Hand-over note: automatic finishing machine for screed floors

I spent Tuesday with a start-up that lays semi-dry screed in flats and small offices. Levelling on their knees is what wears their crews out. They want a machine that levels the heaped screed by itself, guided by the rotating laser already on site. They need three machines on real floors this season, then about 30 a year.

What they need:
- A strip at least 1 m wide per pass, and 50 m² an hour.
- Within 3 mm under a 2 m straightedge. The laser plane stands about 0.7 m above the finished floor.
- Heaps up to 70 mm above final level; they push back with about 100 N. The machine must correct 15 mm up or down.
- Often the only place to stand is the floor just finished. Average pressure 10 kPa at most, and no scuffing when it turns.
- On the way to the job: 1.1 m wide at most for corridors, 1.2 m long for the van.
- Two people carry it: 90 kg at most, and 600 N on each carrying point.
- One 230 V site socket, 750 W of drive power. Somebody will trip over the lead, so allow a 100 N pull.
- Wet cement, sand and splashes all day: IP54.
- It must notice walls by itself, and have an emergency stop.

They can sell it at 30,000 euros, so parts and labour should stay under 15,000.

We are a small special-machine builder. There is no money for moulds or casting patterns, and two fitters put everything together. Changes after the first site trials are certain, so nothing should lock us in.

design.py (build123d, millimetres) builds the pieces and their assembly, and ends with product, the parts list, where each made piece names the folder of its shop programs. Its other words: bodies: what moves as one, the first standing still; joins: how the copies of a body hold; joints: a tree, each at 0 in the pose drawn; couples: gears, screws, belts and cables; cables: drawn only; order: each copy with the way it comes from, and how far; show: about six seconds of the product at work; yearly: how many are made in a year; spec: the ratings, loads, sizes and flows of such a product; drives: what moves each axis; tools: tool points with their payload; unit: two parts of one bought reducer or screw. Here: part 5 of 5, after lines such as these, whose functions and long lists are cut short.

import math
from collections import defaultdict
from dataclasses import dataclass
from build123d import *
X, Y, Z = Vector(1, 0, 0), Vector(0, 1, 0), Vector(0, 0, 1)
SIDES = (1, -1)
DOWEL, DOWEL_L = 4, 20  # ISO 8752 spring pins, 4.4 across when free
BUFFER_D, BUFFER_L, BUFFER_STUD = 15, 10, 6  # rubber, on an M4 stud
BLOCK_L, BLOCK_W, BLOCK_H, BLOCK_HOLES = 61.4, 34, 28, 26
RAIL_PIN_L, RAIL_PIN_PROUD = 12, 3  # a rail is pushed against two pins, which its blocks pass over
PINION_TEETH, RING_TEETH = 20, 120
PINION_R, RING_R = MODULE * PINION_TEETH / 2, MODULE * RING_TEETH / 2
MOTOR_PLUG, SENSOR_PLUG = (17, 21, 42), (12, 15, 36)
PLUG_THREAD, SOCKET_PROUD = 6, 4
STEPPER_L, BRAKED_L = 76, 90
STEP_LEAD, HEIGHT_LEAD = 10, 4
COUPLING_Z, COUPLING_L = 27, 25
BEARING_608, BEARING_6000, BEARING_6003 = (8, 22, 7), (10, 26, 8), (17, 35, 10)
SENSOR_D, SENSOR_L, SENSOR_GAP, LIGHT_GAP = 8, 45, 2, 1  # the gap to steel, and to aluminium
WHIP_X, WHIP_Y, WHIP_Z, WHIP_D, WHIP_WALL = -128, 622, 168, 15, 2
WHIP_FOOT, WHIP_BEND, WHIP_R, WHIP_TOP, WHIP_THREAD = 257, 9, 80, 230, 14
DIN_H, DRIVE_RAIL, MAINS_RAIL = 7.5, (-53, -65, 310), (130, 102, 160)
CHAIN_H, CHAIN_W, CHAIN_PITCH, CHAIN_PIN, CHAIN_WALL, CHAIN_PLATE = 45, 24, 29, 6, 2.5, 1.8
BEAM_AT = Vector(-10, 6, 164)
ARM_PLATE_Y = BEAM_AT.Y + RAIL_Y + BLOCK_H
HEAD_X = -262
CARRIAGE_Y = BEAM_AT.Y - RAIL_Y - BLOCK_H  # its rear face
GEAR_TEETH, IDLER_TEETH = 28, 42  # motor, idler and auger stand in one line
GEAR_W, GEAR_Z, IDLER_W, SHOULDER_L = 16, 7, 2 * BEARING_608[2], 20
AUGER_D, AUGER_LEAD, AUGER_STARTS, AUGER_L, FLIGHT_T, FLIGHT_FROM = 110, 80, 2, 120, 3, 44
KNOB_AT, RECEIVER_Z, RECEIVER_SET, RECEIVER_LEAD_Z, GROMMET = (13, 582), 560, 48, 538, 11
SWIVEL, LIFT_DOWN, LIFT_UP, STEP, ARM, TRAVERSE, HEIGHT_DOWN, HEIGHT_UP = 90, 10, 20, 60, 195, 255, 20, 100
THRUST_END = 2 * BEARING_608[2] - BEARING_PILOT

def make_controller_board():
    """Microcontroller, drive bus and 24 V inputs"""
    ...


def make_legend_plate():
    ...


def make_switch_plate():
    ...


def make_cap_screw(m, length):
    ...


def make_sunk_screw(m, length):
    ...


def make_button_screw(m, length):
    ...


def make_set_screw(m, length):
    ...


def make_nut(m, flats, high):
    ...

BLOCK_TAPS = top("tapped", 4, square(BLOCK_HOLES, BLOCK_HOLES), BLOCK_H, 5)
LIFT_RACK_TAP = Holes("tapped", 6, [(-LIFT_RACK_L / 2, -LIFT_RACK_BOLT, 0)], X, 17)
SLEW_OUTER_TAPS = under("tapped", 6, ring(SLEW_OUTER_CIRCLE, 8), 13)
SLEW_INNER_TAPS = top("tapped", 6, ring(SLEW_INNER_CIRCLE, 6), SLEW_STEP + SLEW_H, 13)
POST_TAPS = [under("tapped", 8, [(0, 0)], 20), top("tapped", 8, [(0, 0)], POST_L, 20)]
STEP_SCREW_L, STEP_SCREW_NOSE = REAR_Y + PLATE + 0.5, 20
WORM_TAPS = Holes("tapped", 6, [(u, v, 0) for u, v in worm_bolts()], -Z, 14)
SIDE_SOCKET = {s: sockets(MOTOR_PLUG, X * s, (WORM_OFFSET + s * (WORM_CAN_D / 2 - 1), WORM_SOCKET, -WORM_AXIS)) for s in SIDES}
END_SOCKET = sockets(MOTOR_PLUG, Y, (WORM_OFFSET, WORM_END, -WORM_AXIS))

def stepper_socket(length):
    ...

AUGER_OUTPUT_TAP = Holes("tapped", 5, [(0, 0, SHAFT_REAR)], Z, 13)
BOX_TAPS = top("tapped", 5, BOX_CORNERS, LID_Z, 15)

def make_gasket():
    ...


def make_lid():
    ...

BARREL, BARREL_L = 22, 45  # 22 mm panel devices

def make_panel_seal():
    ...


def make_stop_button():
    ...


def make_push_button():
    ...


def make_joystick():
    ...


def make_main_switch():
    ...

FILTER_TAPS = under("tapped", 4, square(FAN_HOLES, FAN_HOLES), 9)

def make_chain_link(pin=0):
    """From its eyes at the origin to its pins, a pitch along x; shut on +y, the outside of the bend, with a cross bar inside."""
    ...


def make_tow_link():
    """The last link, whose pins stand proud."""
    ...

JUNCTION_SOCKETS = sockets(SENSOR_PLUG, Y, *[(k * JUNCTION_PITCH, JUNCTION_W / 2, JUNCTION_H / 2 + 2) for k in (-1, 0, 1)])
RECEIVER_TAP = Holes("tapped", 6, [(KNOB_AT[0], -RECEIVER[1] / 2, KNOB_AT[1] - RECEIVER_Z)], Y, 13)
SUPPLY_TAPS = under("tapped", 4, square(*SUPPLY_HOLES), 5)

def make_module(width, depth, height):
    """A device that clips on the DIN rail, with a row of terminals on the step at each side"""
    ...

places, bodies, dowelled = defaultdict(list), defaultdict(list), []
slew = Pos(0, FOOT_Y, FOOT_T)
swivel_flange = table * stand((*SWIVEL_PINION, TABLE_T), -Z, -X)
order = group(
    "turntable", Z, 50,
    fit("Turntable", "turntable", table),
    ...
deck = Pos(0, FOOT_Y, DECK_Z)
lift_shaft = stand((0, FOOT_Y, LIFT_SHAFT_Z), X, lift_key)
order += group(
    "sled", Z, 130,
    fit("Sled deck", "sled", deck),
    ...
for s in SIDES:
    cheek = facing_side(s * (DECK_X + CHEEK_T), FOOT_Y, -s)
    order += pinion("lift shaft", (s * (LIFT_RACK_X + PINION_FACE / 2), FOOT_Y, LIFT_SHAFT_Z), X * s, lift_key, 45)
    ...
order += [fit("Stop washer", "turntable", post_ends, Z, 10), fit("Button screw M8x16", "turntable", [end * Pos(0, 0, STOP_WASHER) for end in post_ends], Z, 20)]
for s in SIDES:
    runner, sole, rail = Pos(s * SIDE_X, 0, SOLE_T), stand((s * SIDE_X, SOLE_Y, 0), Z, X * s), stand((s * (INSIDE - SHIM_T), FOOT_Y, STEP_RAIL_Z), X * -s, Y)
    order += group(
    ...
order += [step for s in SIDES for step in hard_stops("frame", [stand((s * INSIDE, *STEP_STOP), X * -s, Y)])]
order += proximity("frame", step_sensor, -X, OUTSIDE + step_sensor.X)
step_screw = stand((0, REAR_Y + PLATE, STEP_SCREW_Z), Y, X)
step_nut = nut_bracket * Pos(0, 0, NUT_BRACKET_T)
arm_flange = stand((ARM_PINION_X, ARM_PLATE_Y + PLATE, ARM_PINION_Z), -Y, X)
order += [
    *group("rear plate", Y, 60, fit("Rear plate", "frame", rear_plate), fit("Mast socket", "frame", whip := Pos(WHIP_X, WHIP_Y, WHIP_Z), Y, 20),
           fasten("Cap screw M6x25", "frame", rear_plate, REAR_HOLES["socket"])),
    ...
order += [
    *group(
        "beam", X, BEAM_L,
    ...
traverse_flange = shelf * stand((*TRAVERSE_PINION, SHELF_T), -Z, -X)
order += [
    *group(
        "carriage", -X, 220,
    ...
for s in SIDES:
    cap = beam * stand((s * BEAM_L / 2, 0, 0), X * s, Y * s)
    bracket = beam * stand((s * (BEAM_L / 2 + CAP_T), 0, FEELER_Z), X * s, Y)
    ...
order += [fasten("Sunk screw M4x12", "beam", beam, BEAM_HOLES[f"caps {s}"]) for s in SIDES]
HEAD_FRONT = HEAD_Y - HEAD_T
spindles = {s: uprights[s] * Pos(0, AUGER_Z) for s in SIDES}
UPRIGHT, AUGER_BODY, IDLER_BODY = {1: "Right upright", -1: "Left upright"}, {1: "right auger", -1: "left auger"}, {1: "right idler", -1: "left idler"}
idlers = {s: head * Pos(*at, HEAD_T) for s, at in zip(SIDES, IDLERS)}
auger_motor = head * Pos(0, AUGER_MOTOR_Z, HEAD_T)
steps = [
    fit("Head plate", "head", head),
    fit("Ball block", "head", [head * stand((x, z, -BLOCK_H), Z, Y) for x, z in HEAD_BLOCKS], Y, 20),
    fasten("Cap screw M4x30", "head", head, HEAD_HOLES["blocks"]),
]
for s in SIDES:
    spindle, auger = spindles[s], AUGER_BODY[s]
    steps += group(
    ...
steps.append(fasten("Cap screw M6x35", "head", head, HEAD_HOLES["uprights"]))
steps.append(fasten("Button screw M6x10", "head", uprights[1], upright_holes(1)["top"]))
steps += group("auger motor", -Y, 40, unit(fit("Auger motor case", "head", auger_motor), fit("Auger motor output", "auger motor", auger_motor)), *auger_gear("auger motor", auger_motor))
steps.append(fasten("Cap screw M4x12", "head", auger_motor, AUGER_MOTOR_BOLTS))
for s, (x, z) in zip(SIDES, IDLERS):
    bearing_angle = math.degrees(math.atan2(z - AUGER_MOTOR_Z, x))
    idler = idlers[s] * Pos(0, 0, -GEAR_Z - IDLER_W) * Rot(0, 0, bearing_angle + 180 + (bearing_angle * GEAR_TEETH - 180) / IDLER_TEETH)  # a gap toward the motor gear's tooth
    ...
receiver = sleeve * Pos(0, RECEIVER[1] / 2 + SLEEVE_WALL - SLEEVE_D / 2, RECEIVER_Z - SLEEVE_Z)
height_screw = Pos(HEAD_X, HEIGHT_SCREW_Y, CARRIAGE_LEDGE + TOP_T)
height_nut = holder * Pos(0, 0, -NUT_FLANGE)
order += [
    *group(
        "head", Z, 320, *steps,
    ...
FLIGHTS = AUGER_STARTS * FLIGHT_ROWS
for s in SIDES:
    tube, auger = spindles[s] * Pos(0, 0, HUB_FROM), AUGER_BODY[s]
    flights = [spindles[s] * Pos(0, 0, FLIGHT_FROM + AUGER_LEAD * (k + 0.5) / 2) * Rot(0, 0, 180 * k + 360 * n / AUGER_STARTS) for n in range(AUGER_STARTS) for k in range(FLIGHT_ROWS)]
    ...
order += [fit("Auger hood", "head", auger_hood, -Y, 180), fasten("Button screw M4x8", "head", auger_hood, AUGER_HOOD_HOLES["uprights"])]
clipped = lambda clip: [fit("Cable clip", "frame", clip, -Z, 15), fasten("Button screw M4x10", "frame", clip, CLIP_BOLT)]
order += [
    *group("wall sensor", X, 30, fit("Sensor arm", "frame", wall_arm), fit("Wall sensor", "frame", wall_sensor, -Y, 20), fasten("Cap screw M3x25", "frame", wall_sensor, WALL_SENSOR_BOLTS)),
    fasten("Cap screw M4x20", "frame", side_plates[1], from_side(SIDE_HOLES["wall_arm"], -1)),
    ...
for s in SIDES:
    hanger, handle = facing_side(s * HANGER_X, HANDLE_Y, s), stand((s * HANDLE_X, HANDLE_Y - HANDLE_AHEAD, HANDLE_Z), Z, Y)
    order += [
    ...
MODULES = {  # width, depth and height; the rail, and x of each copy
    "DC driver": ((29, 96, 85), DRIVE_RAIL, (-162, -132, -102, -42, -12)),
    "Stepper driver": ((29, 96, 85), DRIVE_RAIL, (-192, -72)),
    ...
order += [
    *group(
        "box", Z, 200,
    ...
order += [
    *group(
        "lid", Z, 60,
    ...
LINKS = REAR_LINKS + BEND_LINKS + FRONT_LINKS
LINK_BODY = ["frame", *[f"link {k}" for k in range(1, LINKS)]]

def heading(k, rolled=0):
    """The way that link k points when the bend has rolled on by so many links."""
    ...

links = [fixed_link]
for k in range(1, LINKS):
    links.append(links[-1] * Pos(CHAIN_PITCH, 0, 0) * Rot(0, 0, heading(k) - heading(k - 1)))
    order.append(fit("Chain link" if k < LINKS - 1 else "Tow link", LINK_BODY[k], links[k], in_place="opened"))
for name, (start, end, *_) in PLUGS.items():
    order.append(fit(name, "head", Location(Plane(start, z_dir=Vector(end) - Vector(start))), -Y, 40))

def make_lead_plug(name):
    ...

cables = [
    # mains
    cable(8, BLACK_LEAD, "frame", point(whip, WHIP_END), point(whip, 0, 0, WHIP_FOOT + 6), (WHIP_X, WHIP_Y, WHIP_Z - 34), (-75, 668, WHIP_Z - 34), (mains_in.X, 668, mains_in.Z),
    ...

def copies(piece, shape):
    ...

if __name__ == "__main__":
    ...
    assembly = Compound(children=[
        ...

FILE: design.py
        *copies("Inrush limiter", make_module(*MODULES["Inrush limiter"][0])),  # Inrush limiter
        *copies("Mains filter", make_module(*MODULES["Mains filter"][0])),  # Mains filter
        *copies("Breaker", make_module(*MODULES["Breaker"][0])),  # Breaker
        *copies("Controller board", make_controller_board()),  # Controller board
        *copies("Gasket", make_gasket()),  # Gasket
        *copies("Lid", make_lid()),  # Lid
        *copies("Legend plate", make_legend_plate()),  # Legend plate
        *copies("Switch plate", make_switch_plate()),  # Switch plate
        *copies("Panel seal", make_panel_seal()),  # Panel seal
        *copies("Stop button", make_stop_button()),  # Stop button
        *copies("Main switch", make_main_switch()),  # Main switch
        *copies("Joystick", make_joystick()),  # Joystick
        *copies("Push button", make_push_button()),  # Push button
        *copies("Panel nut", make_nut(BARREL, 27, 6)),  # Panel nut
        *copies("Chain link", make_chain_link()),  # Chain link
        *copies("Tow link", make_tow_link()),  # Tow link
        *copies("Black plug", make_lead_plug("Black plug")),  # Black plug
        *copies("Metal plug", make_lead_plug("Metal plug")),  # Metal plug
        *copies("White plug", make_lead_plug("White plug")),  # White plug
        *copies("White sleeve", make_lead_plug("White sleeve")),  # White sleeve
        *copies("Button screw M3x6", make_button_screw(3, 6)),  # Button screw M3x6
        *copies("Button screw M4x10", make_button_screw(4, 10)),  # Button screw M4x10
        *copies("Button screw M4x16", make_button_screw(4, 16)),  # Button screw M4x16
        *copies("Button screw M4x40", make_button_screw(4, 40)),  # Button screw M4x40
        *copies("Button screw M4x6", make_button_screw(4, 6)),  # Button screw M4x6
        *copies("Button screw M4x8", make_button_screw(4, 8)),  # Button screw M4x8
        *copies("Button screw M5x12", make_button_screw(5, 12)),  # Button screw M5x12
        *copies("Button screw M5x25", make_button_screw(5, 25)),  # Button screw M5x25
        *copies("Button screw M6x10", make_button_screw(6, 10)),  # Button screw M6x10
        *copies("Button screw M6x25", make_button_screw(6, 25)),  # Button screw M6x25
        *copies("Button screw M8x16", make_button_screw(8, 16)),  # Button screw M8x16
        *copies("Cap screw M3x25", make_cap_screw(3, 25)),  # Cap screw M3x25
        *copies("Cap screw M4x10", make_cap_screw(4, 10)),  # Cap screw M4x10
        *copies("Cap screw M4x12", make_cap_screw(4, 12)),  # Cap screw M4x12
        *copies("Cap screw M4x16", make_cap_screw(4, 16)),  # Cap screw M4x16
        *copies("Cap screw M4x20", make_cap_screw(4, 20)),  # Cap screw M4x20
        *copies("Cap screw M4x30", make_cap_screw(4, 30)),  # Cap screw M4x30
        *copies("Cap screw M4x35", make_cap_screw(4, 35)),  # Cap screw M4x35
        *copies("Cap screw M4x40", make_cap_screw(4, 40)),  # Cap screw M4x40
        *copies("Cap screw M5x16", make_cap_screw(5, 16)),  # Cap screw M5x16
        *copies("Cap screw M5x20", make_cap_screw(5, 20)),  # Cap screw M5x20
        *copies("Cap screw M5x25", make_cap_screw(5, 25)),  # Cap screw M5x25
        *copies("Cap screw M5x45", make_cap_screw(5, 45)),  # Cap screw M5x45
        *copies("Cap screw M5x75", make_cap_screw(5, 75)),  # Cap screw M5x75
        *copies("Cap screw M6x16", make_cap_screw(6, 16)),  # Cap screw M6x16
        *copies("Cap screw M6x20", make_cap_screw(6, 20)),  # Cap screw M6x20
        *copies("Cap screw M6x25", make_cap_screw(6, 25)),  # Cap screw M6x25
        *copies("Cap screw M6x30", make_cap_screw(6, 30)),  # Cap screw M6x30
        *copies("Cap screw M6x35", make_cap_screw(6, 35)),  # Cap screw M6x35
        *copies("Cap screw M6x45", make_cap_screw(6, 45)),  # Cap screw M6x45
        *copies("Cap screw M8x110", make_cap_screw(8, 110)),  # Cap screw M8x110
        *copies("Cap screw M8x16", make_cap_screw(8, 16)),  # Cap screw M8x16
        *copies("Cap screw M8x30", make_cap_screw(8, 30)),  # Cap screw M8x30
        *copies("Cap screw M8x55", make_cap_screw(8, 55)),  # Cap screw M8x55
        *copies("Set screw M4x6", make_set_screw(4, 6)),  # Set screw M4x6
        *copies("Set screw M6x10", make_set_screw(6, 10)),  # Set screw M6x10
        *copies("Sunk screw M10x30", make_sunk_screw(10, 30)),  # Sunk screw M10x30
        *copies("Sunk screw M3x16", make_sunk_screw(3, 16)),  # Sunk screw M3x16
        *copies("Sunk screw M4x10", make_sunk_screw(4, 10)),  # Sunk screw M4x10
        *copies("Sunk screw M4x12", make_sunk_screw(4, 12)),  # Sunk screw M4x12
        *copies("Sunk screw M5x16", make_sunk_screw(5, 16)),  # Sunk screw M5x16
        *copies("Sunk screw M6x12", make_sunk_screw(6, 12)),  # Sunk screw M6x12
        *copies("Sunk screw M6x16", make_sunk_screw(6, 16)),  # Sunk screw M6x16
        *copies("Sunk screw M6x20", make_sunk_screw(6, 20)),  # Sunk screw M6x20
        *copies("Sunk screw M6x25", make_sunk_screw(6, 25)),  # Sunk screw M6x25
        *copies("Sunk screw M8x25", make_sunk_screw(8, 25)),  # Sunk screw M8x25
        *copies("Tapping screw 2.9x19", make_button_screw(2.9, 19)),  # Tapping screw 2.9x19
        *copies("Tapping screw 3.5x19", make_button_screw(3.5, 19)),  # Tapping screw 3.5x19
    ])

# ---------------------------------------------------------------- product

ALUMINIUM, SHEET, STAINLESS = "aluminium 6061-T6", "aluminium 5052-H32", "stainless steel 304"
MADE = {
    (ALUMINIUM, "aluminium"): ["Foot", "Turntable", "Sled deck", "Sled cheek", "Torque plate", "Nut bracket", "Sole", "Runner", "Side plate", "Front plate", "Centre plate", "Arm plate", "Rear plate",
                               "Front bar", "Bearer", "Handle spacer", "Sensor arm", "Beam", "Beam cap", "Carriage plate", "Motor shelf", "Top plate", "Chain anchor", "Head plate", "Right upright",
                               "Left upright", "Nut holder", "Seal cap", "Mast lug", "Mast", "Receiver holder", "Strut", "Mast socket"],
    (ALUMINIUM, "black anodised aluminium"): ["Motor block"],
    (SHEET, "aluminium"): ["Chain tray", "Auger hood"],
    (STAINLESS, "stainless steel"): ["Feeler bracket", "Gear cover", "Rail shim", "Bearing spacer", "Gear spacer", "Auger tube", "Auger boss", "Auger nose"],
    ("stainless steel 420", "stainless steel"): ["Auger shaft"],
    ("steel C45", "steel"): ["Flight"],
    ("phosphor bronze", "bronze"): ["Rack yoke"],
    ("galvanised steel DX51D", "zinc steel"): ["Mounting plate", "Arm flag"],
    ("steel C45", "blackened steel"): ["Pinion", "Lift shaft", "Auger gear", "Idler gear"],
    ("structural steel S355", "dark grey paint"): ["Right handle bracket", "Left handle bracket"],
    ("structural steel S355", "black paint"): ["Cable mast"],
    ("PETG", "black plastic"): ["Ring guard", "Lift guard", "Traverse guard", "Arm guard"],
    ("ABS", "grey plastic"): ["Legend plate", "Switch plate"],
    ("FR4", "green plastic"): ["Controller board"],
}
STANDARDS = {"Cap": "ISO4762", "Sunk": "ISO10642", "Button": "ISO7380", "Set": "ISO4026", "Tapping": "TAPPING"}
SCREW_FINISH = {**dict.fromkeys(["Cap screw M8x110", "Sunk screw M3x16", "Sunk screw M5x16", "Sunk screw M6x12", "Sunk screw M6x16"], "stainless steel"),  # these lie in the mortar
                **dict.fromkeys(["Cap screw M8x16", "Sunk screw M10x30"], "blackened steel")}


def tapped(*rows):
    return [{"male": False, "d": row.size, "pitch": row.pitch, "from": p, "to": tuple(Vector(p) + row.way * row.depth)} for row in rows for p in row.at]


def thread(d, pitch, start, end, male=True):
    return [{"male": male, "d": d, "pitch": pitch, "from": (0, 0, start), "to": (0, 0, end)}]


def bought(name, finish, grams, threads=(), material=None):
    return {"bought": name, "finish": finish, "grams": grams, **({"threads": list(threads)} if threads else {}), **({"material": material} if material else {})}


WORM = "worm gear motor 48 V 100 W 25:1 with encoder"
BRAKED_WORM = WORM + " and 24 V spring brake"
LONG_WORM, LIFT_WORM = BRAKED_WORM + ", long shaft", "self-locking worm gear motor 48 V 120 W 100:1 with encoder, hollow shaft"
STEPPER = "closed-loop stepper motor NEMA 23 48 V 4 A 1.2 N m, IP65"
BRAKED = STEPPER + ", with 24 V spring brake"
AUGER_MOTOR = "brushless planetary gear motor 48 V 250 W 21:1 with encoder, IP65"
SLEWING = "four-point slewing ring bearing, sealed, 120 teeth module 1.5"
STEP_SET, HEIGHT_SET = "ball screw 12 x 10 with nut, wipers and machined ends", "ball screw 12 x 4 with nut, wipers and machined end"
THRUST = "sealed angular-contact ball bearing 708 8 x 22 x 7"
DRIVE_END = thread(8, 1, THRUST_END, COUPLING_Z - 0.5)
DISTRIBUTOR = "sealed sensor junction box with three M12 sockets and a cable gland"
PANEL = thread(BARREL, 1.5, 0, -16)
STEEL, BLACK, GREY, WHITE = "steel", "black plastic", "light grey plastic", "white plastic"

pieces = {
    **{name: {"folder": name.lower().replace(" ", "_"), "material": material, "finish": finish} for (material, finish), names in MADE.items() for name in names},
    **{name: {"bought": f"{STANDARDS[name.split()[0]]} {name.split()[2]}", "finish": SCREW_FINISH.get(name, "zinc steel")}
       for name in places if name.split()[0] in STANDARDS and name.split()[1] == "screw"},
    "Thin nut M8": {"bought": "ISO4035 M8x1"},
    "Lock nut M8": {"bought": "ISO10511 M8"},
    "Lock nut M8x1": {"bought": "ISO10511 M8x1"},
    "Nut M6": {"bought": "ISO4032 M6"},
    "Clinch nut": {"bought": "CLINCH M4"},
    "Nut M5": {"bought": "ISO4032 M5"},
    "Nut M4": {"bought": "ISO4032 M4"},
    "Washer M6": {"bought": "ISO7089 M6"},
    "Washer M8": {"bought": "ISO7089 M8"},
    "Rail pin": {"bought": f"ISO2338 {DOWEL}x{RAIL_PIN_L}"},
    "Shoulder screw": bought("ISO 7379 shoulder screw 8 x 20, M6", "blackened steel", 15, thread(6, 1, -SHOULDER_L, -SHOULDER_L - 11)),
    "Idler ring": bought("steel spacer ring 8 x 12 x 1", STEEL, 0.5),
    "Dowel": bought(f"ISO 8752 spring pin {DOWEL} x {DOWEL_L}", STEEL, 1.2),
    "Stop sleeve": bought("steel spacer sleeve 6.4 x 10 x 8", "zinc steel", 3),
    "Mast spacer": bought("aluminium spacer sleeve 5.3 x 8 x 27", "aluminium", 2),
    "Stop washer": bought("DIN 9021 washer 8.4 x 24", "zinc steel", 6),
    "Safety washer M5": bought("serrated safety washer 5.3 x 9", "zinc steel", 0.2),
    "Safety washer M8": bought("serrated safety washer 8.4 x 13", "stainless steel", 0.5),
    "Earth screw": {"bought": "ISO7380 M4x8", "finish": "zinc steel"},
    "Earth lock washer": {"bought": "DIN137 M4"},
    "Earth lug": bought("ring lug M4 for the earth cores", "brass", 2),
    **{f"Sealing washer M{size}": bought(f"bonded sealing washer M{size}", "black rubber", 0.4, material="rubber NBR") for size in (4, 5, 6)},
    "Grommet": bought("push-in cable grommet 11 x 8", "black rubber", 1, material="rubber EPDM"),
    "Cap grommet": bought("push-in cable grommet 14 x 11", "black rubber", 1, material="rubber EPDM"),
    "Gland nut": bought("gland lock nut M16 x 1.5", "brass", 3, thread(16, 1.5, 0, 3, False)),
    "Fan": bought("fan 60 x 60 x 25, 24 V 2.5 W", BLACK, 55),
    "Filter hood": bought("IP54 filter hood for a 60 mm fan", WHITE, 45, tapped(FILTER_TAPS), "PC-ABS V0"),
    "Hood gasket": bought("gasket of the filter hood", "grey rubber", 1, material="foam"),
    "Filter mat": bought("filter mat of the hood", "grey rubber", 1, material="foam"),
    "Standoff": {"bought": "STANDOFF M3x10"},
    "Gland": {"bought": "GLAND M16", "finish": GREY},
    "Buffer": bought("rubber buffer 15 x 10 with stud M4 x 6", "black rubber", 4, thread(4, 0.7, 0, BUFFER_STUD), "rubber NR"),
    "Blanking plug": bought("push-in blanking plug 8", "black rubber", 0.5, material="rubber EPDM"),
    "Panel seal": bought("sealing washer of a 22 mm panel device", "black rubber", 0.5, material="rubber NBR"),
    "Ring wiper": bought("self-adhesive wiper lip strip 4 x 5.4", "black rubber", 8, material="rubber NBR"),
    "Screw seal": bought("shaft seal 12 x 18 x 3 NBR", "black rubber", 1, material="rubber NBR"),
    "V-ring": bought("V-ring V-22A NBR", "black rubber", 2, material="rubber NBR"),
    "Cable clip": bought("P-clip 9 for M4", "stainless steel", 4),
    "Motor plug": bought("keyed M17 hybrid motor plug IP67, 10 A", "chrome", 45, thread(MOTOR_PLUG[0], 1, 0, -PLUG_THREAD)),
    "Sensor plug": bought("keyed M12 sensor plug IP67", BLACK, 12, thread(SENSOR_PLUG[0], 1, 0, -PLUG_THREAD)),
    **{f"{name} bearing {race_name} ring": {"bought": f"BEARING {number}"} for name, number in (("Lift", 6000), ("Nose", 608), ("Auger", 6003), ("Idler", 608)) for race_name in ("outer", "inner")},
    "Thrust bearing outer ring": bought(THRUST, STEEL, 8),
    "Thrust bearing inner ring": bought(THRUST, STEEL, 4),
    "End washer": bought("DIN 9021 washer 5.3 x 15", STEEL, 1.5),
    "Key 4x20": bought("DIN 6885 A parallel key 4 x 4 x 20", STEEL, 2.4),
    "Key 4x14": bought("DIN 6885 A parallel key 4 x 4 x 14", STEEL, 1.7),
    "Key 5x28": bought("DIN 6885 A parallel key 5 x 5 x 28", STEEL, 5.3),
    "Lip seal": bought("double-lip shaft seal 22 x 32 x 7 NBR", "black rubber", 6, material="rubber NBR"),
    "Thumb screw M6x12": bought("DIN 464 knurled thumb screw M6 x 12", "chrome", 25, thread(6, 1, 0, -12)),
    "Gearmotor case": bought(WORM, "zinc steel", 1150, tapped(WORM_TAPS, SIDE_SOCKET[1])),
    "Gearmotor output": bought(WORM, STEEL, 130),
    "Traverse gearmotor case": bought(BRAKED_WORM, "zinc steel", 1300, tapped(WORM_TAPS, SIDE_SOCKET[-1])),
    "Traverse gearmotor output": bought(BRAKED_WORM, STEEL, 130),
    "Arm gearmotor case": bought(LONG_WORM, "zinc steel", 1300, tapped(WORM_TAPS, SIDE_SOCKET[1])),
    "Arm gearmotor output": bought(LONG_WORM, STEEL, 170),
    "Lift gearmotor case": bought(LIFT_WORM, "dark grey paint", 1150, tapped(WORM_TAPS, END_SOCKET)),
    "Lift gearmotor output": bought(LIFT_WORM, STEEL, 60),
    "Step motor case": bought(STEPPER, "black paint", 920, tapped(stepper_socket(STEPPER_L))),
    "Step motor rotor": bought(STEPPER, STEEL, 27),
    "Height motor case": bought(BRAKED, "black paint", 1170, tapped(stepper_socket(BRAKED_L))),
    "Height motor rotor": bought(BRAKED, STEEL, 27),
    "Auger motor case": bought(AUGER_MOTOR, "zinc steel", 950),
    "Auger motor output": bought(AUGER_MOTOR, STEEL, 60, tapped(AUGER_OUTPUT_TAP)),
    "Slewing ring outer": bought(SLEWING, STEEL, 1640, tapped(SLEW_OUTER_TAPS)),
    "Slewing ring inner": bought(SLEWING, STEEL, 1340, tapped(SLEW_INNER_TAPS)),
    "Step screw": bought(STEP_SET, STEEL, 480, DRIVE_END + thread(8, 1.25, -STEP_SCREW_L - BEARING_608[2], -STEP_SCREW_L - STEP_SCREW_NOSE)),
    "Step nut": bought(STEP_SET, STEEL, 90),
    "Height screw": bought(HEIGHT_SET, STEEL, 150, DRIVE_END),
    "Height nut": bought(HEIGHT_SET, STEEL, 90),
    "Coupling": bought("clamp-hub bellows coupling 6 x 8, 25 x 25", "aluminium", 25),
    "Post": bought("hardened ground linear shaft 20 x 141, ends tapped M8", "chrome", 332, tapped(*POST_TAPS)),
    "Ball bushing": bought("flanged linear ball bushing LMK20LUU", STEEL, 260),
    "Ball block": bought("linear guide ball block HGH15CA with end seals", STEEL, 180, tapped(BLOCK_TAPS)),
    "Step rail": bought("linear guide rail HGR15 x 250", STEEL, 360),
    "Beam rail": bought("linear guide rail HGR15 x 700", STEEL, 1010),
    "Height rail": bought("linear guide rail HGR15 x 250", STEEL, 360),
    "Lift rack": bought("gear rack module 1.5, 15 x 15 x 151, end tapped", "blackened steel", 235, tapped(LIFT_RACK_TAP)),
    "Top rack": bought("gear rack module 1.5, 15 x 15 x 697, side holes", "zinc steel", 1080),
    "Bottom rack": bought("gear rack module 1.5, 15 x 15 x 697, holes from the teeth", "zinc steel", 1080),
    "Gear gasket": bought("self-adhesive closed-cell foam strip 3 x 3", "black rubber", 1, material="foam"),
    "Handle": bought("bridge handle 180, glass-filled polyamide", BLACK, 130),
    "Box": bought("IP56 enclosure 480 x 400 x 180, lower part", WHITE, 2000, tapped(BOX_TAPS), "PC-ABS V0"),
    "Lid": bought("lid of the IP56 enclosure", WHITE, 1150, material="PC-ABS V0"),
    "Gasket": bought("lid gasket of the IP56 enclosure", "grey rubber", 15, material="foam"),
    "Chain link": bought("link of cable chain 37 x 19, pitch 29", BLACK, 9, material="PA6"),
    "Fixed link": bought("fixed end link of the cable chain", BLACK, 12, material="PA6"),
    "Tow link": bought("moving end link of the cable chain", BLACK, 9, material="PA6"),
    "Tow fork": bought("floating tow fork of the cable chain", BLACK, 9, material="PA6"),
    "Inlet": bought("mains inlet plug 230 V 16 A IP65 with earthed metal body and cord grip", "black paint", 55, thread(WHIP_D, 1, -WHIP_THREAD, 0, False)),
    "Stop button": bought("emergency stop button 40 mm, two break contacts", "#e03a48 plastic", 75, PANEL),
    "Main switch": bought("two-pole rotary main switch 230 V 16 A", BLACK, 80, PANEL),
    "Joystick": bought("four-way jog switch 22 mm, 24 V", "chrome", 50, PANEL),
    "Push button": bought("push button 22 mm, 24 V, with boot", WHITE, 30, PANEL),
    "Panel nut": bought("panel nut M22 x 1.5", BLACK, 4, thread(BARREL, 1.5, 0, 6, False)),
    "Left feeler": bought("limit switch IP67 24 V with spring rod", BLACK, 110),
    "Right feeler": bought("limit switch IP67 24 V with bent lever", BLACK, 110),
    "Head junction": bought("sealed junction box with two M12 cable glands", BLACK, 70),
    "Proximity switch": bought("inductive proximity switch M8 x 45, 24 V, 4 mm range", "chrome", 18, thread(SENSOR_D, 1, 0, SENSOR_L)),
    "Wall sensor": bought("optical distance sensor 24 V", WHITE, 40),
    "Receiver": bought("laser receiver 24 V with serial output, 1 mm", "#c0281e plastic", 320, tapped(RECEIVER_TAP)),
    "Carriage junction": bought(DISTRIBUTOR, BLACK, 110, tapped(JUNCTION_SOCKETS)),
    "Frame junction": bought(DISTRIBUTOR, WHITE, 110, tapped(JUNCTION_SOCKETS)),
    "Splitter": bought("M12 Y splitter", "brass", 45),
    "Black plug": bought("M16 inline plug and socket", BLACK, 30),
    "Metal plug": bought("M12 inline plug and socket", "chrome", 25),
    "White plug": bought("sealed inline motor plug and socket", WHITE, 30),
    "White sleeve": bought("clip-on ferrite sleeve", WHITE, 20),
    "Drive supply": bought("power supply 230 V to 48 V 750 W with fan", "aluminium", 1640, tapped(SUPPLY_TAPS)),
    "Drive rail": bought("DIN rail 35 x 7.5 x 310", "zinc steel", 103),
    "Mains rail": bought("DIN rail 35 x 7.5 x 160", "zinc steel", 55),
    "DC driver": bought("servo driver 48 V 10 A for brushed and brushless motors, 24 V logic, brake output, RS-485, DIN rail clip", "dark grey plastic", 200),
    "Stepper driver": bought("closed-loop stepper driver 48 V 6 A, 24 V logic, brake output, RS-485, DIN rail clip", BLACK, 220),
    "Contactor": bought("two-pole DC contactor 48 V 25 A with mirror contact, 24 V coil, DIN rail clip", GREY, 260),
    "Inrush limiter": bought("DC inrush current limiter 48 V 16 A, DIN rail clip", GREY, 80),
    "Safety relay": bought("two-channel safety relay 24 V with feedback loop, DIN rail clip", "yellow plastic", 190),
    "Breaker": bought("RCBO circuit breaker 230 V 10 A 30 mA, DIN rail clip", WHITE, 200),
    "Mains filter": bought("mains filter 230 V 10 A, DIN rail clip", GREY, 230),
    "Logic supply": bought("power supply 230 V to 24 V 60 W, DIN rail clip", "dark grey plastic", 190),
}

joins = [
    *[[f"Flight-{FLIGHTS * k + n + 1}", f"Auger tube-{k + 1}", "weld"] for k in range(2) for n in range(FLIGHTS)],  # TIG fillets, with 309L wire
    *[[f"Auger boss-{k}", f"Auger tube-{k}", "weld"] for k in (1, 2)],
    *[[f"Lip seal-{k}", f"Seal cap-{k}", "press"] for k in (1, 2)],
    *[[f"Lift bearing inner ring-{k}", "Lift shaft-1", "press"] for k in (1, 2)],  # the bearing maker's fit; the cheeks shut them in
    *[[f"Idler bearing outer ring-{k + 1}", f"Idler gear-{k // 2 + 1}", "press"] for k in range(4)],
    *[[f"Screw seal-{k}", host, "press"] for k, host in ((1, "Rear plate-1"), (2, "Top plate-1"))],
    *[[f"Blanking plug-{k + 1}", f"Motor block-{k // 2 + 1}", "press"] for k in range(4)],
    *[[f"Rail pin-{k + 1}", "Carriage plate-1", "press"] for k in range(4)],
    *[[name, host, "glue"] for name, host in (("Gear gasket-1", "Head plate-1"), ("Ring wiper-1", "Ring guard-1"), ("Switch plate-1", "Lid-1"))],  # self-adhesive
    *[[f"Legend plate-{k + 1}", "Lid-1", "glue"] for k in range(len(places["Legend plate"]))],  # self-adhesive
    *[[f"Standoff-{k + 1}", "Mounting plate-1", "press"] for k in range(4)],
    *[[f"Coupling-{k}", shaft, "clamp"] for k, axis in ((1, "Step"), (2, "Height")) for shaft in (f"{axis} screw-1", f"{axis} motor rotor-1")],
    *[[f"Clinch nut-{k + 1}", "Mounting plate-1", "press"] for k in range(len(places["Clinch nut"]))],
    *[[f"Cap grommet-{k}", f"Beam cap-{k}", "press"] for k in (1, 2)],
    *[[f"Dowel-{k + 1}", host, "press"] for k, host in enumerate(dowelled)],
    ["Grommet-1", "Receiver holder-1", "press"],
    ["Grommet-2", "Cable mast-1", "press"],
    *[[f"{name}-{k + 1}", "Drive rail-1" if rail is DRIVE_RAIL else "Mains rail-1", "clamp"] for name, (_, rail, xs) in MODULES.items() for k in range(len(xs))],  # their own spring clips
]


def joint(name, kind, on, moves, at, axis, *limits, **more):
    return {"name": name, "type": kind, "on": on, "moves": moves, "at": tuple(at), "axis": tuple(axis), **({"range": limits} if limits else {}), **more}


PER_MM = round(math.degrees(1 / PINION_R), 4)
ON_BEAM = HEAD_X - BEAM_AT.X
WORM_TORQUE, WORM_RPM = 5.6, 120  # N m and turns a minute at the output; the worm passes 70%
LIFT_TORQUE, LIFT_RPM = 15.3, 30  # this one passes 40%, and so locks itself
GEAR_EFFICIENCY = 0.95
STEPPER_TORQUE, STEPPER_RPM, SCREW_EFFICIENCY = 0.6, 600, 0.9  # the stepper's torque at that speed
AUGER_TORQUE, AUGER_PEAK, AUGER_RPM = 5.8, 9.2, 360  # the peak is at the driver's 10 A


def rack_drive(name, motor, torque, rpm, **more):
    force = round(1000 * torque * GEAR_EFFICIENCY / PINION_R)
    return {"joint": name, "by": [f"{motor} case-1", f"{motor} output-1"], "rated": force, "peak": 2 * force, "speed": round(rpm * 6 / PER_MM), **more}

def ball_screw_drive(name, motor, lead, **more):
    force = round(2000 * math.pi * STEPPER_TORQUE * SCREW_EFFICIENCY / lead)
    return {"joint": name, "by": [f"{motor} case-1", f"{motor} rotor-1"], "rated": force, "peak": 2 * force, "speed": STEPPER_RPM * lead / 60, **more}


RING_RATIO = RING_TEETH / PINION_TEETH
SPIN = 180


def sweep_head(start, end, spun, seconds):
    """The head's move between two places, counted in links of the chain, which rolls along."""
    way = 1 if end > start else -1
    for count, rolled in enumerate(range(start + way, end + way, way), 1):
        travel = 2 * CHAIN_PITCH * rolled
        arm = travel - min(max(travel, 0), TRAVERSE - ON_BEAM)
        chain = {f"chain {k}": heading(k, rolled) - heading(k - 1, rolled) - heading(k) + heading(k - 1) for k in range(1, LINKS)}
        yield {"move": {"arm": arm, "traverse": travel - arm, "augers": SPIN * (spun + count), **chain}, "seconds": seconds, "steady": True}


# The cycle: a sweep of 900 at 200 mm/s, in which each of the two flights cuts 16.7 and leaves ridges under 1 mm, then a step of 110.
# On the foot, the centre of mass stays 40 inside its rim even at full reach. The controller draws the arm stage in before a step, so that the rim presses with 36 kPa at most, and turns the frame from mid-step.
product = {
    "name": "Floor Master screed robot",
    "yearly": 30,
    "pieces": pieces,
    "bodies": {"foot": bodies["foot"], **bodies},
    "joins": joins,
    "joints": [
        joint("swivel", "hinge", "foot", "turntable", slew.position, Z, -SWIVEL, SWIVEL, after={"lift": LIFT_UP}),
        joint("lift", "slide", "turntable", "sled", deck.position, Z, -LIFT_DOWN, LIFT_UP),
        joint("step", "slide", "sled", "frame", step_nut.position, Y, -STEP, STEP),
        joint("arm", "slide", "frame", "beam", (0, ARM_PLATE_Y - BLOCK_H, BEAM_AT.Z), X, -ARM - BEAM_AT.X, ARM - BEAM_AT.X),
        joint("traverse", "slide", "beam", "carriage", (HEAD_X, CARRIAGE_Y + BLOCK_H, BEAM_AT.Z), X, -TRAVERSE - ON_BEAM, TRAVERSE - ON_BEAM),
        joint("height", "slide", "carriage", "head", height_nut.position, Z, -HEIGHT_DOWN, HEIGHT_UP),
        joint("augers", "hinge", "head", "auger motor", auger_motor.position, Y),
        *[joint(IDLER_BODY[s], "hinge", "head", IDLER_BODY[s], idlers[s].position, Y) for s in SIDES],
        *[joint(AUGER_BODY[s], "hinge", "head", AUGER_BODY[s], spindles[s].position, Y) for s in SIDES],
        joint("receiver", "slide", "head", "receiver", receiver.position, Z, 0, RECEIVER_SET, holds_by=["Thumb screw M6x12-1", "Receiver holder-1"]),
        joint("swivel pinion", "hinge", "turntable", "swivel pinion", swivel_flange.position, Z),
        joint("lift shaft", "hinge", "sled", "lift shaft", lift_shaft.position, X),
        joint("step screw", "hinge", "frame", "step screw", step_screw.position, Y),
        joint("arm pinion", "hinge", "frame", "arm pinion", arm_flange.position, Y),
        joint("traverse pinion", "hinge", "carriage", "traverse pinion", traverse_flange.position, Z),
        joint("height screw", "hinge", "carriage", "height screw", height_screw.position, Z),
        *[joint(f"chain {k}", "hinge", LINK_BODY[k - 1], LINK_BODY[k], links[k].position, Z, slack=True) for k in range(1, LINKS)],
    ],
    "couples": [
        {"follows": "swivel pinion", "drive": "swivel", "ratio": RING_RATIO, "between": ["Pinion-1", "Slewing ring outer-1"]},
        {"follows": "lift shaft", "drive": "lift", "ratio": PER_MM, "between": ["Pinion-2", "Lift rack-1"]},
        {"follows": "arm pinion", "drive": "arm", "ratio": PER_MM, "between": ["Pinion-4", "Bottom rack-1"]},
        {"follows": "traverse pinion", "drive": "traverse", "ratio": -PER_MM, "between": ["Pinion-5", "Top rack-1"]},
        {"follows": "step screw", "drive": "step", "ratio": 360 / STEP_LEAD, "between": ["Step screw-1", "Step nut-1"], "unit": True},
        {"follows": "height screw", "drive": "height", "ratio": -360 / HEIGHT_LEAD, "between": ["Height screw-1", "Height nut-1"], "unit": True},
        *[{"follows": IDLER_BODY[s], "drive": "augers", "ratio": -GEAR_TEETH / IDLER_TEETH, "between": [f"Idler gear-{k}", "Auger gear-1"]} for k, s in enumerate(SIDES, 1)],
        *[{"follows": AUGER_BODY[s], "drive": IDLER_BODY[s], "ratio": -IDLER_TEETH / GEAR_TEETH, "between": [f"Auger gear-{k + 1}", f"Idler gear-{k}"]} for k, s in enumerate(SIDES, 1)],
    ],
    "drives": [
        {"joint": "swivel", "by": ["Gearmotor case-1", "Gearmotor output-1"], "rated": round(WORM_TORQUE * RING_RATIO * GEAR_EFFICIENCY), "peak": round(2 * WORM_TORQUE * RING_RATIO * GEAR_EFFICIENCY), "speed": 6 * WORM_RPM / RING_RATIO},
        rack_drive("lift", "Lift gearmotor", LIFT_TORQUE, LIFT_RPM),
        ball_screw_drive("step", "Step motor", STEP_LEAD),
        rack_drive("arm", "Arm gearmotor", WORM_TORQUE, WORM_RPM, brake=True),
        rack_drive("traverse", "Traverse gearmotor", WORM_TORQUE, WORM_RPM, brake=True),
        ball_screw_drive("height", "Height motor", HEIGHT_LEAD, brake=True),
        {"joint": "augers", "by": ["Auger motor case-1", "Auger motor output-1"], "rated": AUGER_TORQUE, "peak": AUGER_PEAK, "speed": 6 * AUGER_RPM},
    ],
    "tools": [{"on": "Head plate-1", "at": (HEAD_X, HEAD_FRONT - FLIGHT_FROM - AUGER_L / 2, 0), "payload_kg": 0}],
    "cables": cables,
    "order": order,
    "show": [
        *sweep_head(0, 11, 0, 0.29),
        {"move": {"height": 70}, "seconds": 0.5},
        *sweep_head(11, 8, 11, 0.15),
        {"move": {"lift": LIFT_UP}, "seconds": 0.4},
        {"move": {"step": -STEP}, "seconds": 0.6},
        {"move": {"swivel": 25}, "seconds": 0.6},
        {"move": {"swivel": 0}, "seconds": 0.6},
        {"move": {"lift": 0, "height": 0}, "seconds": 0.5},
        *sweep_head(8, -3, 14, 0.29),
    ],
    "spec": {
        "grams": 75600,
        "volts": 230,
        "watts": 750,
        "ip": 54,
        "loads": [
            {"on": "Auger nose-1", "newtons": 100, "way": tuple(-X)},  # the heap
            {"on": "Handle-1", "newtons": 600, "way": tuple(Z)},  # half the machine, lifted briskly
            {"on": "Inlet-1", "newtons": 100, "way": tuple(Y)},  # a pull on the supply lead
        ],
    },
}
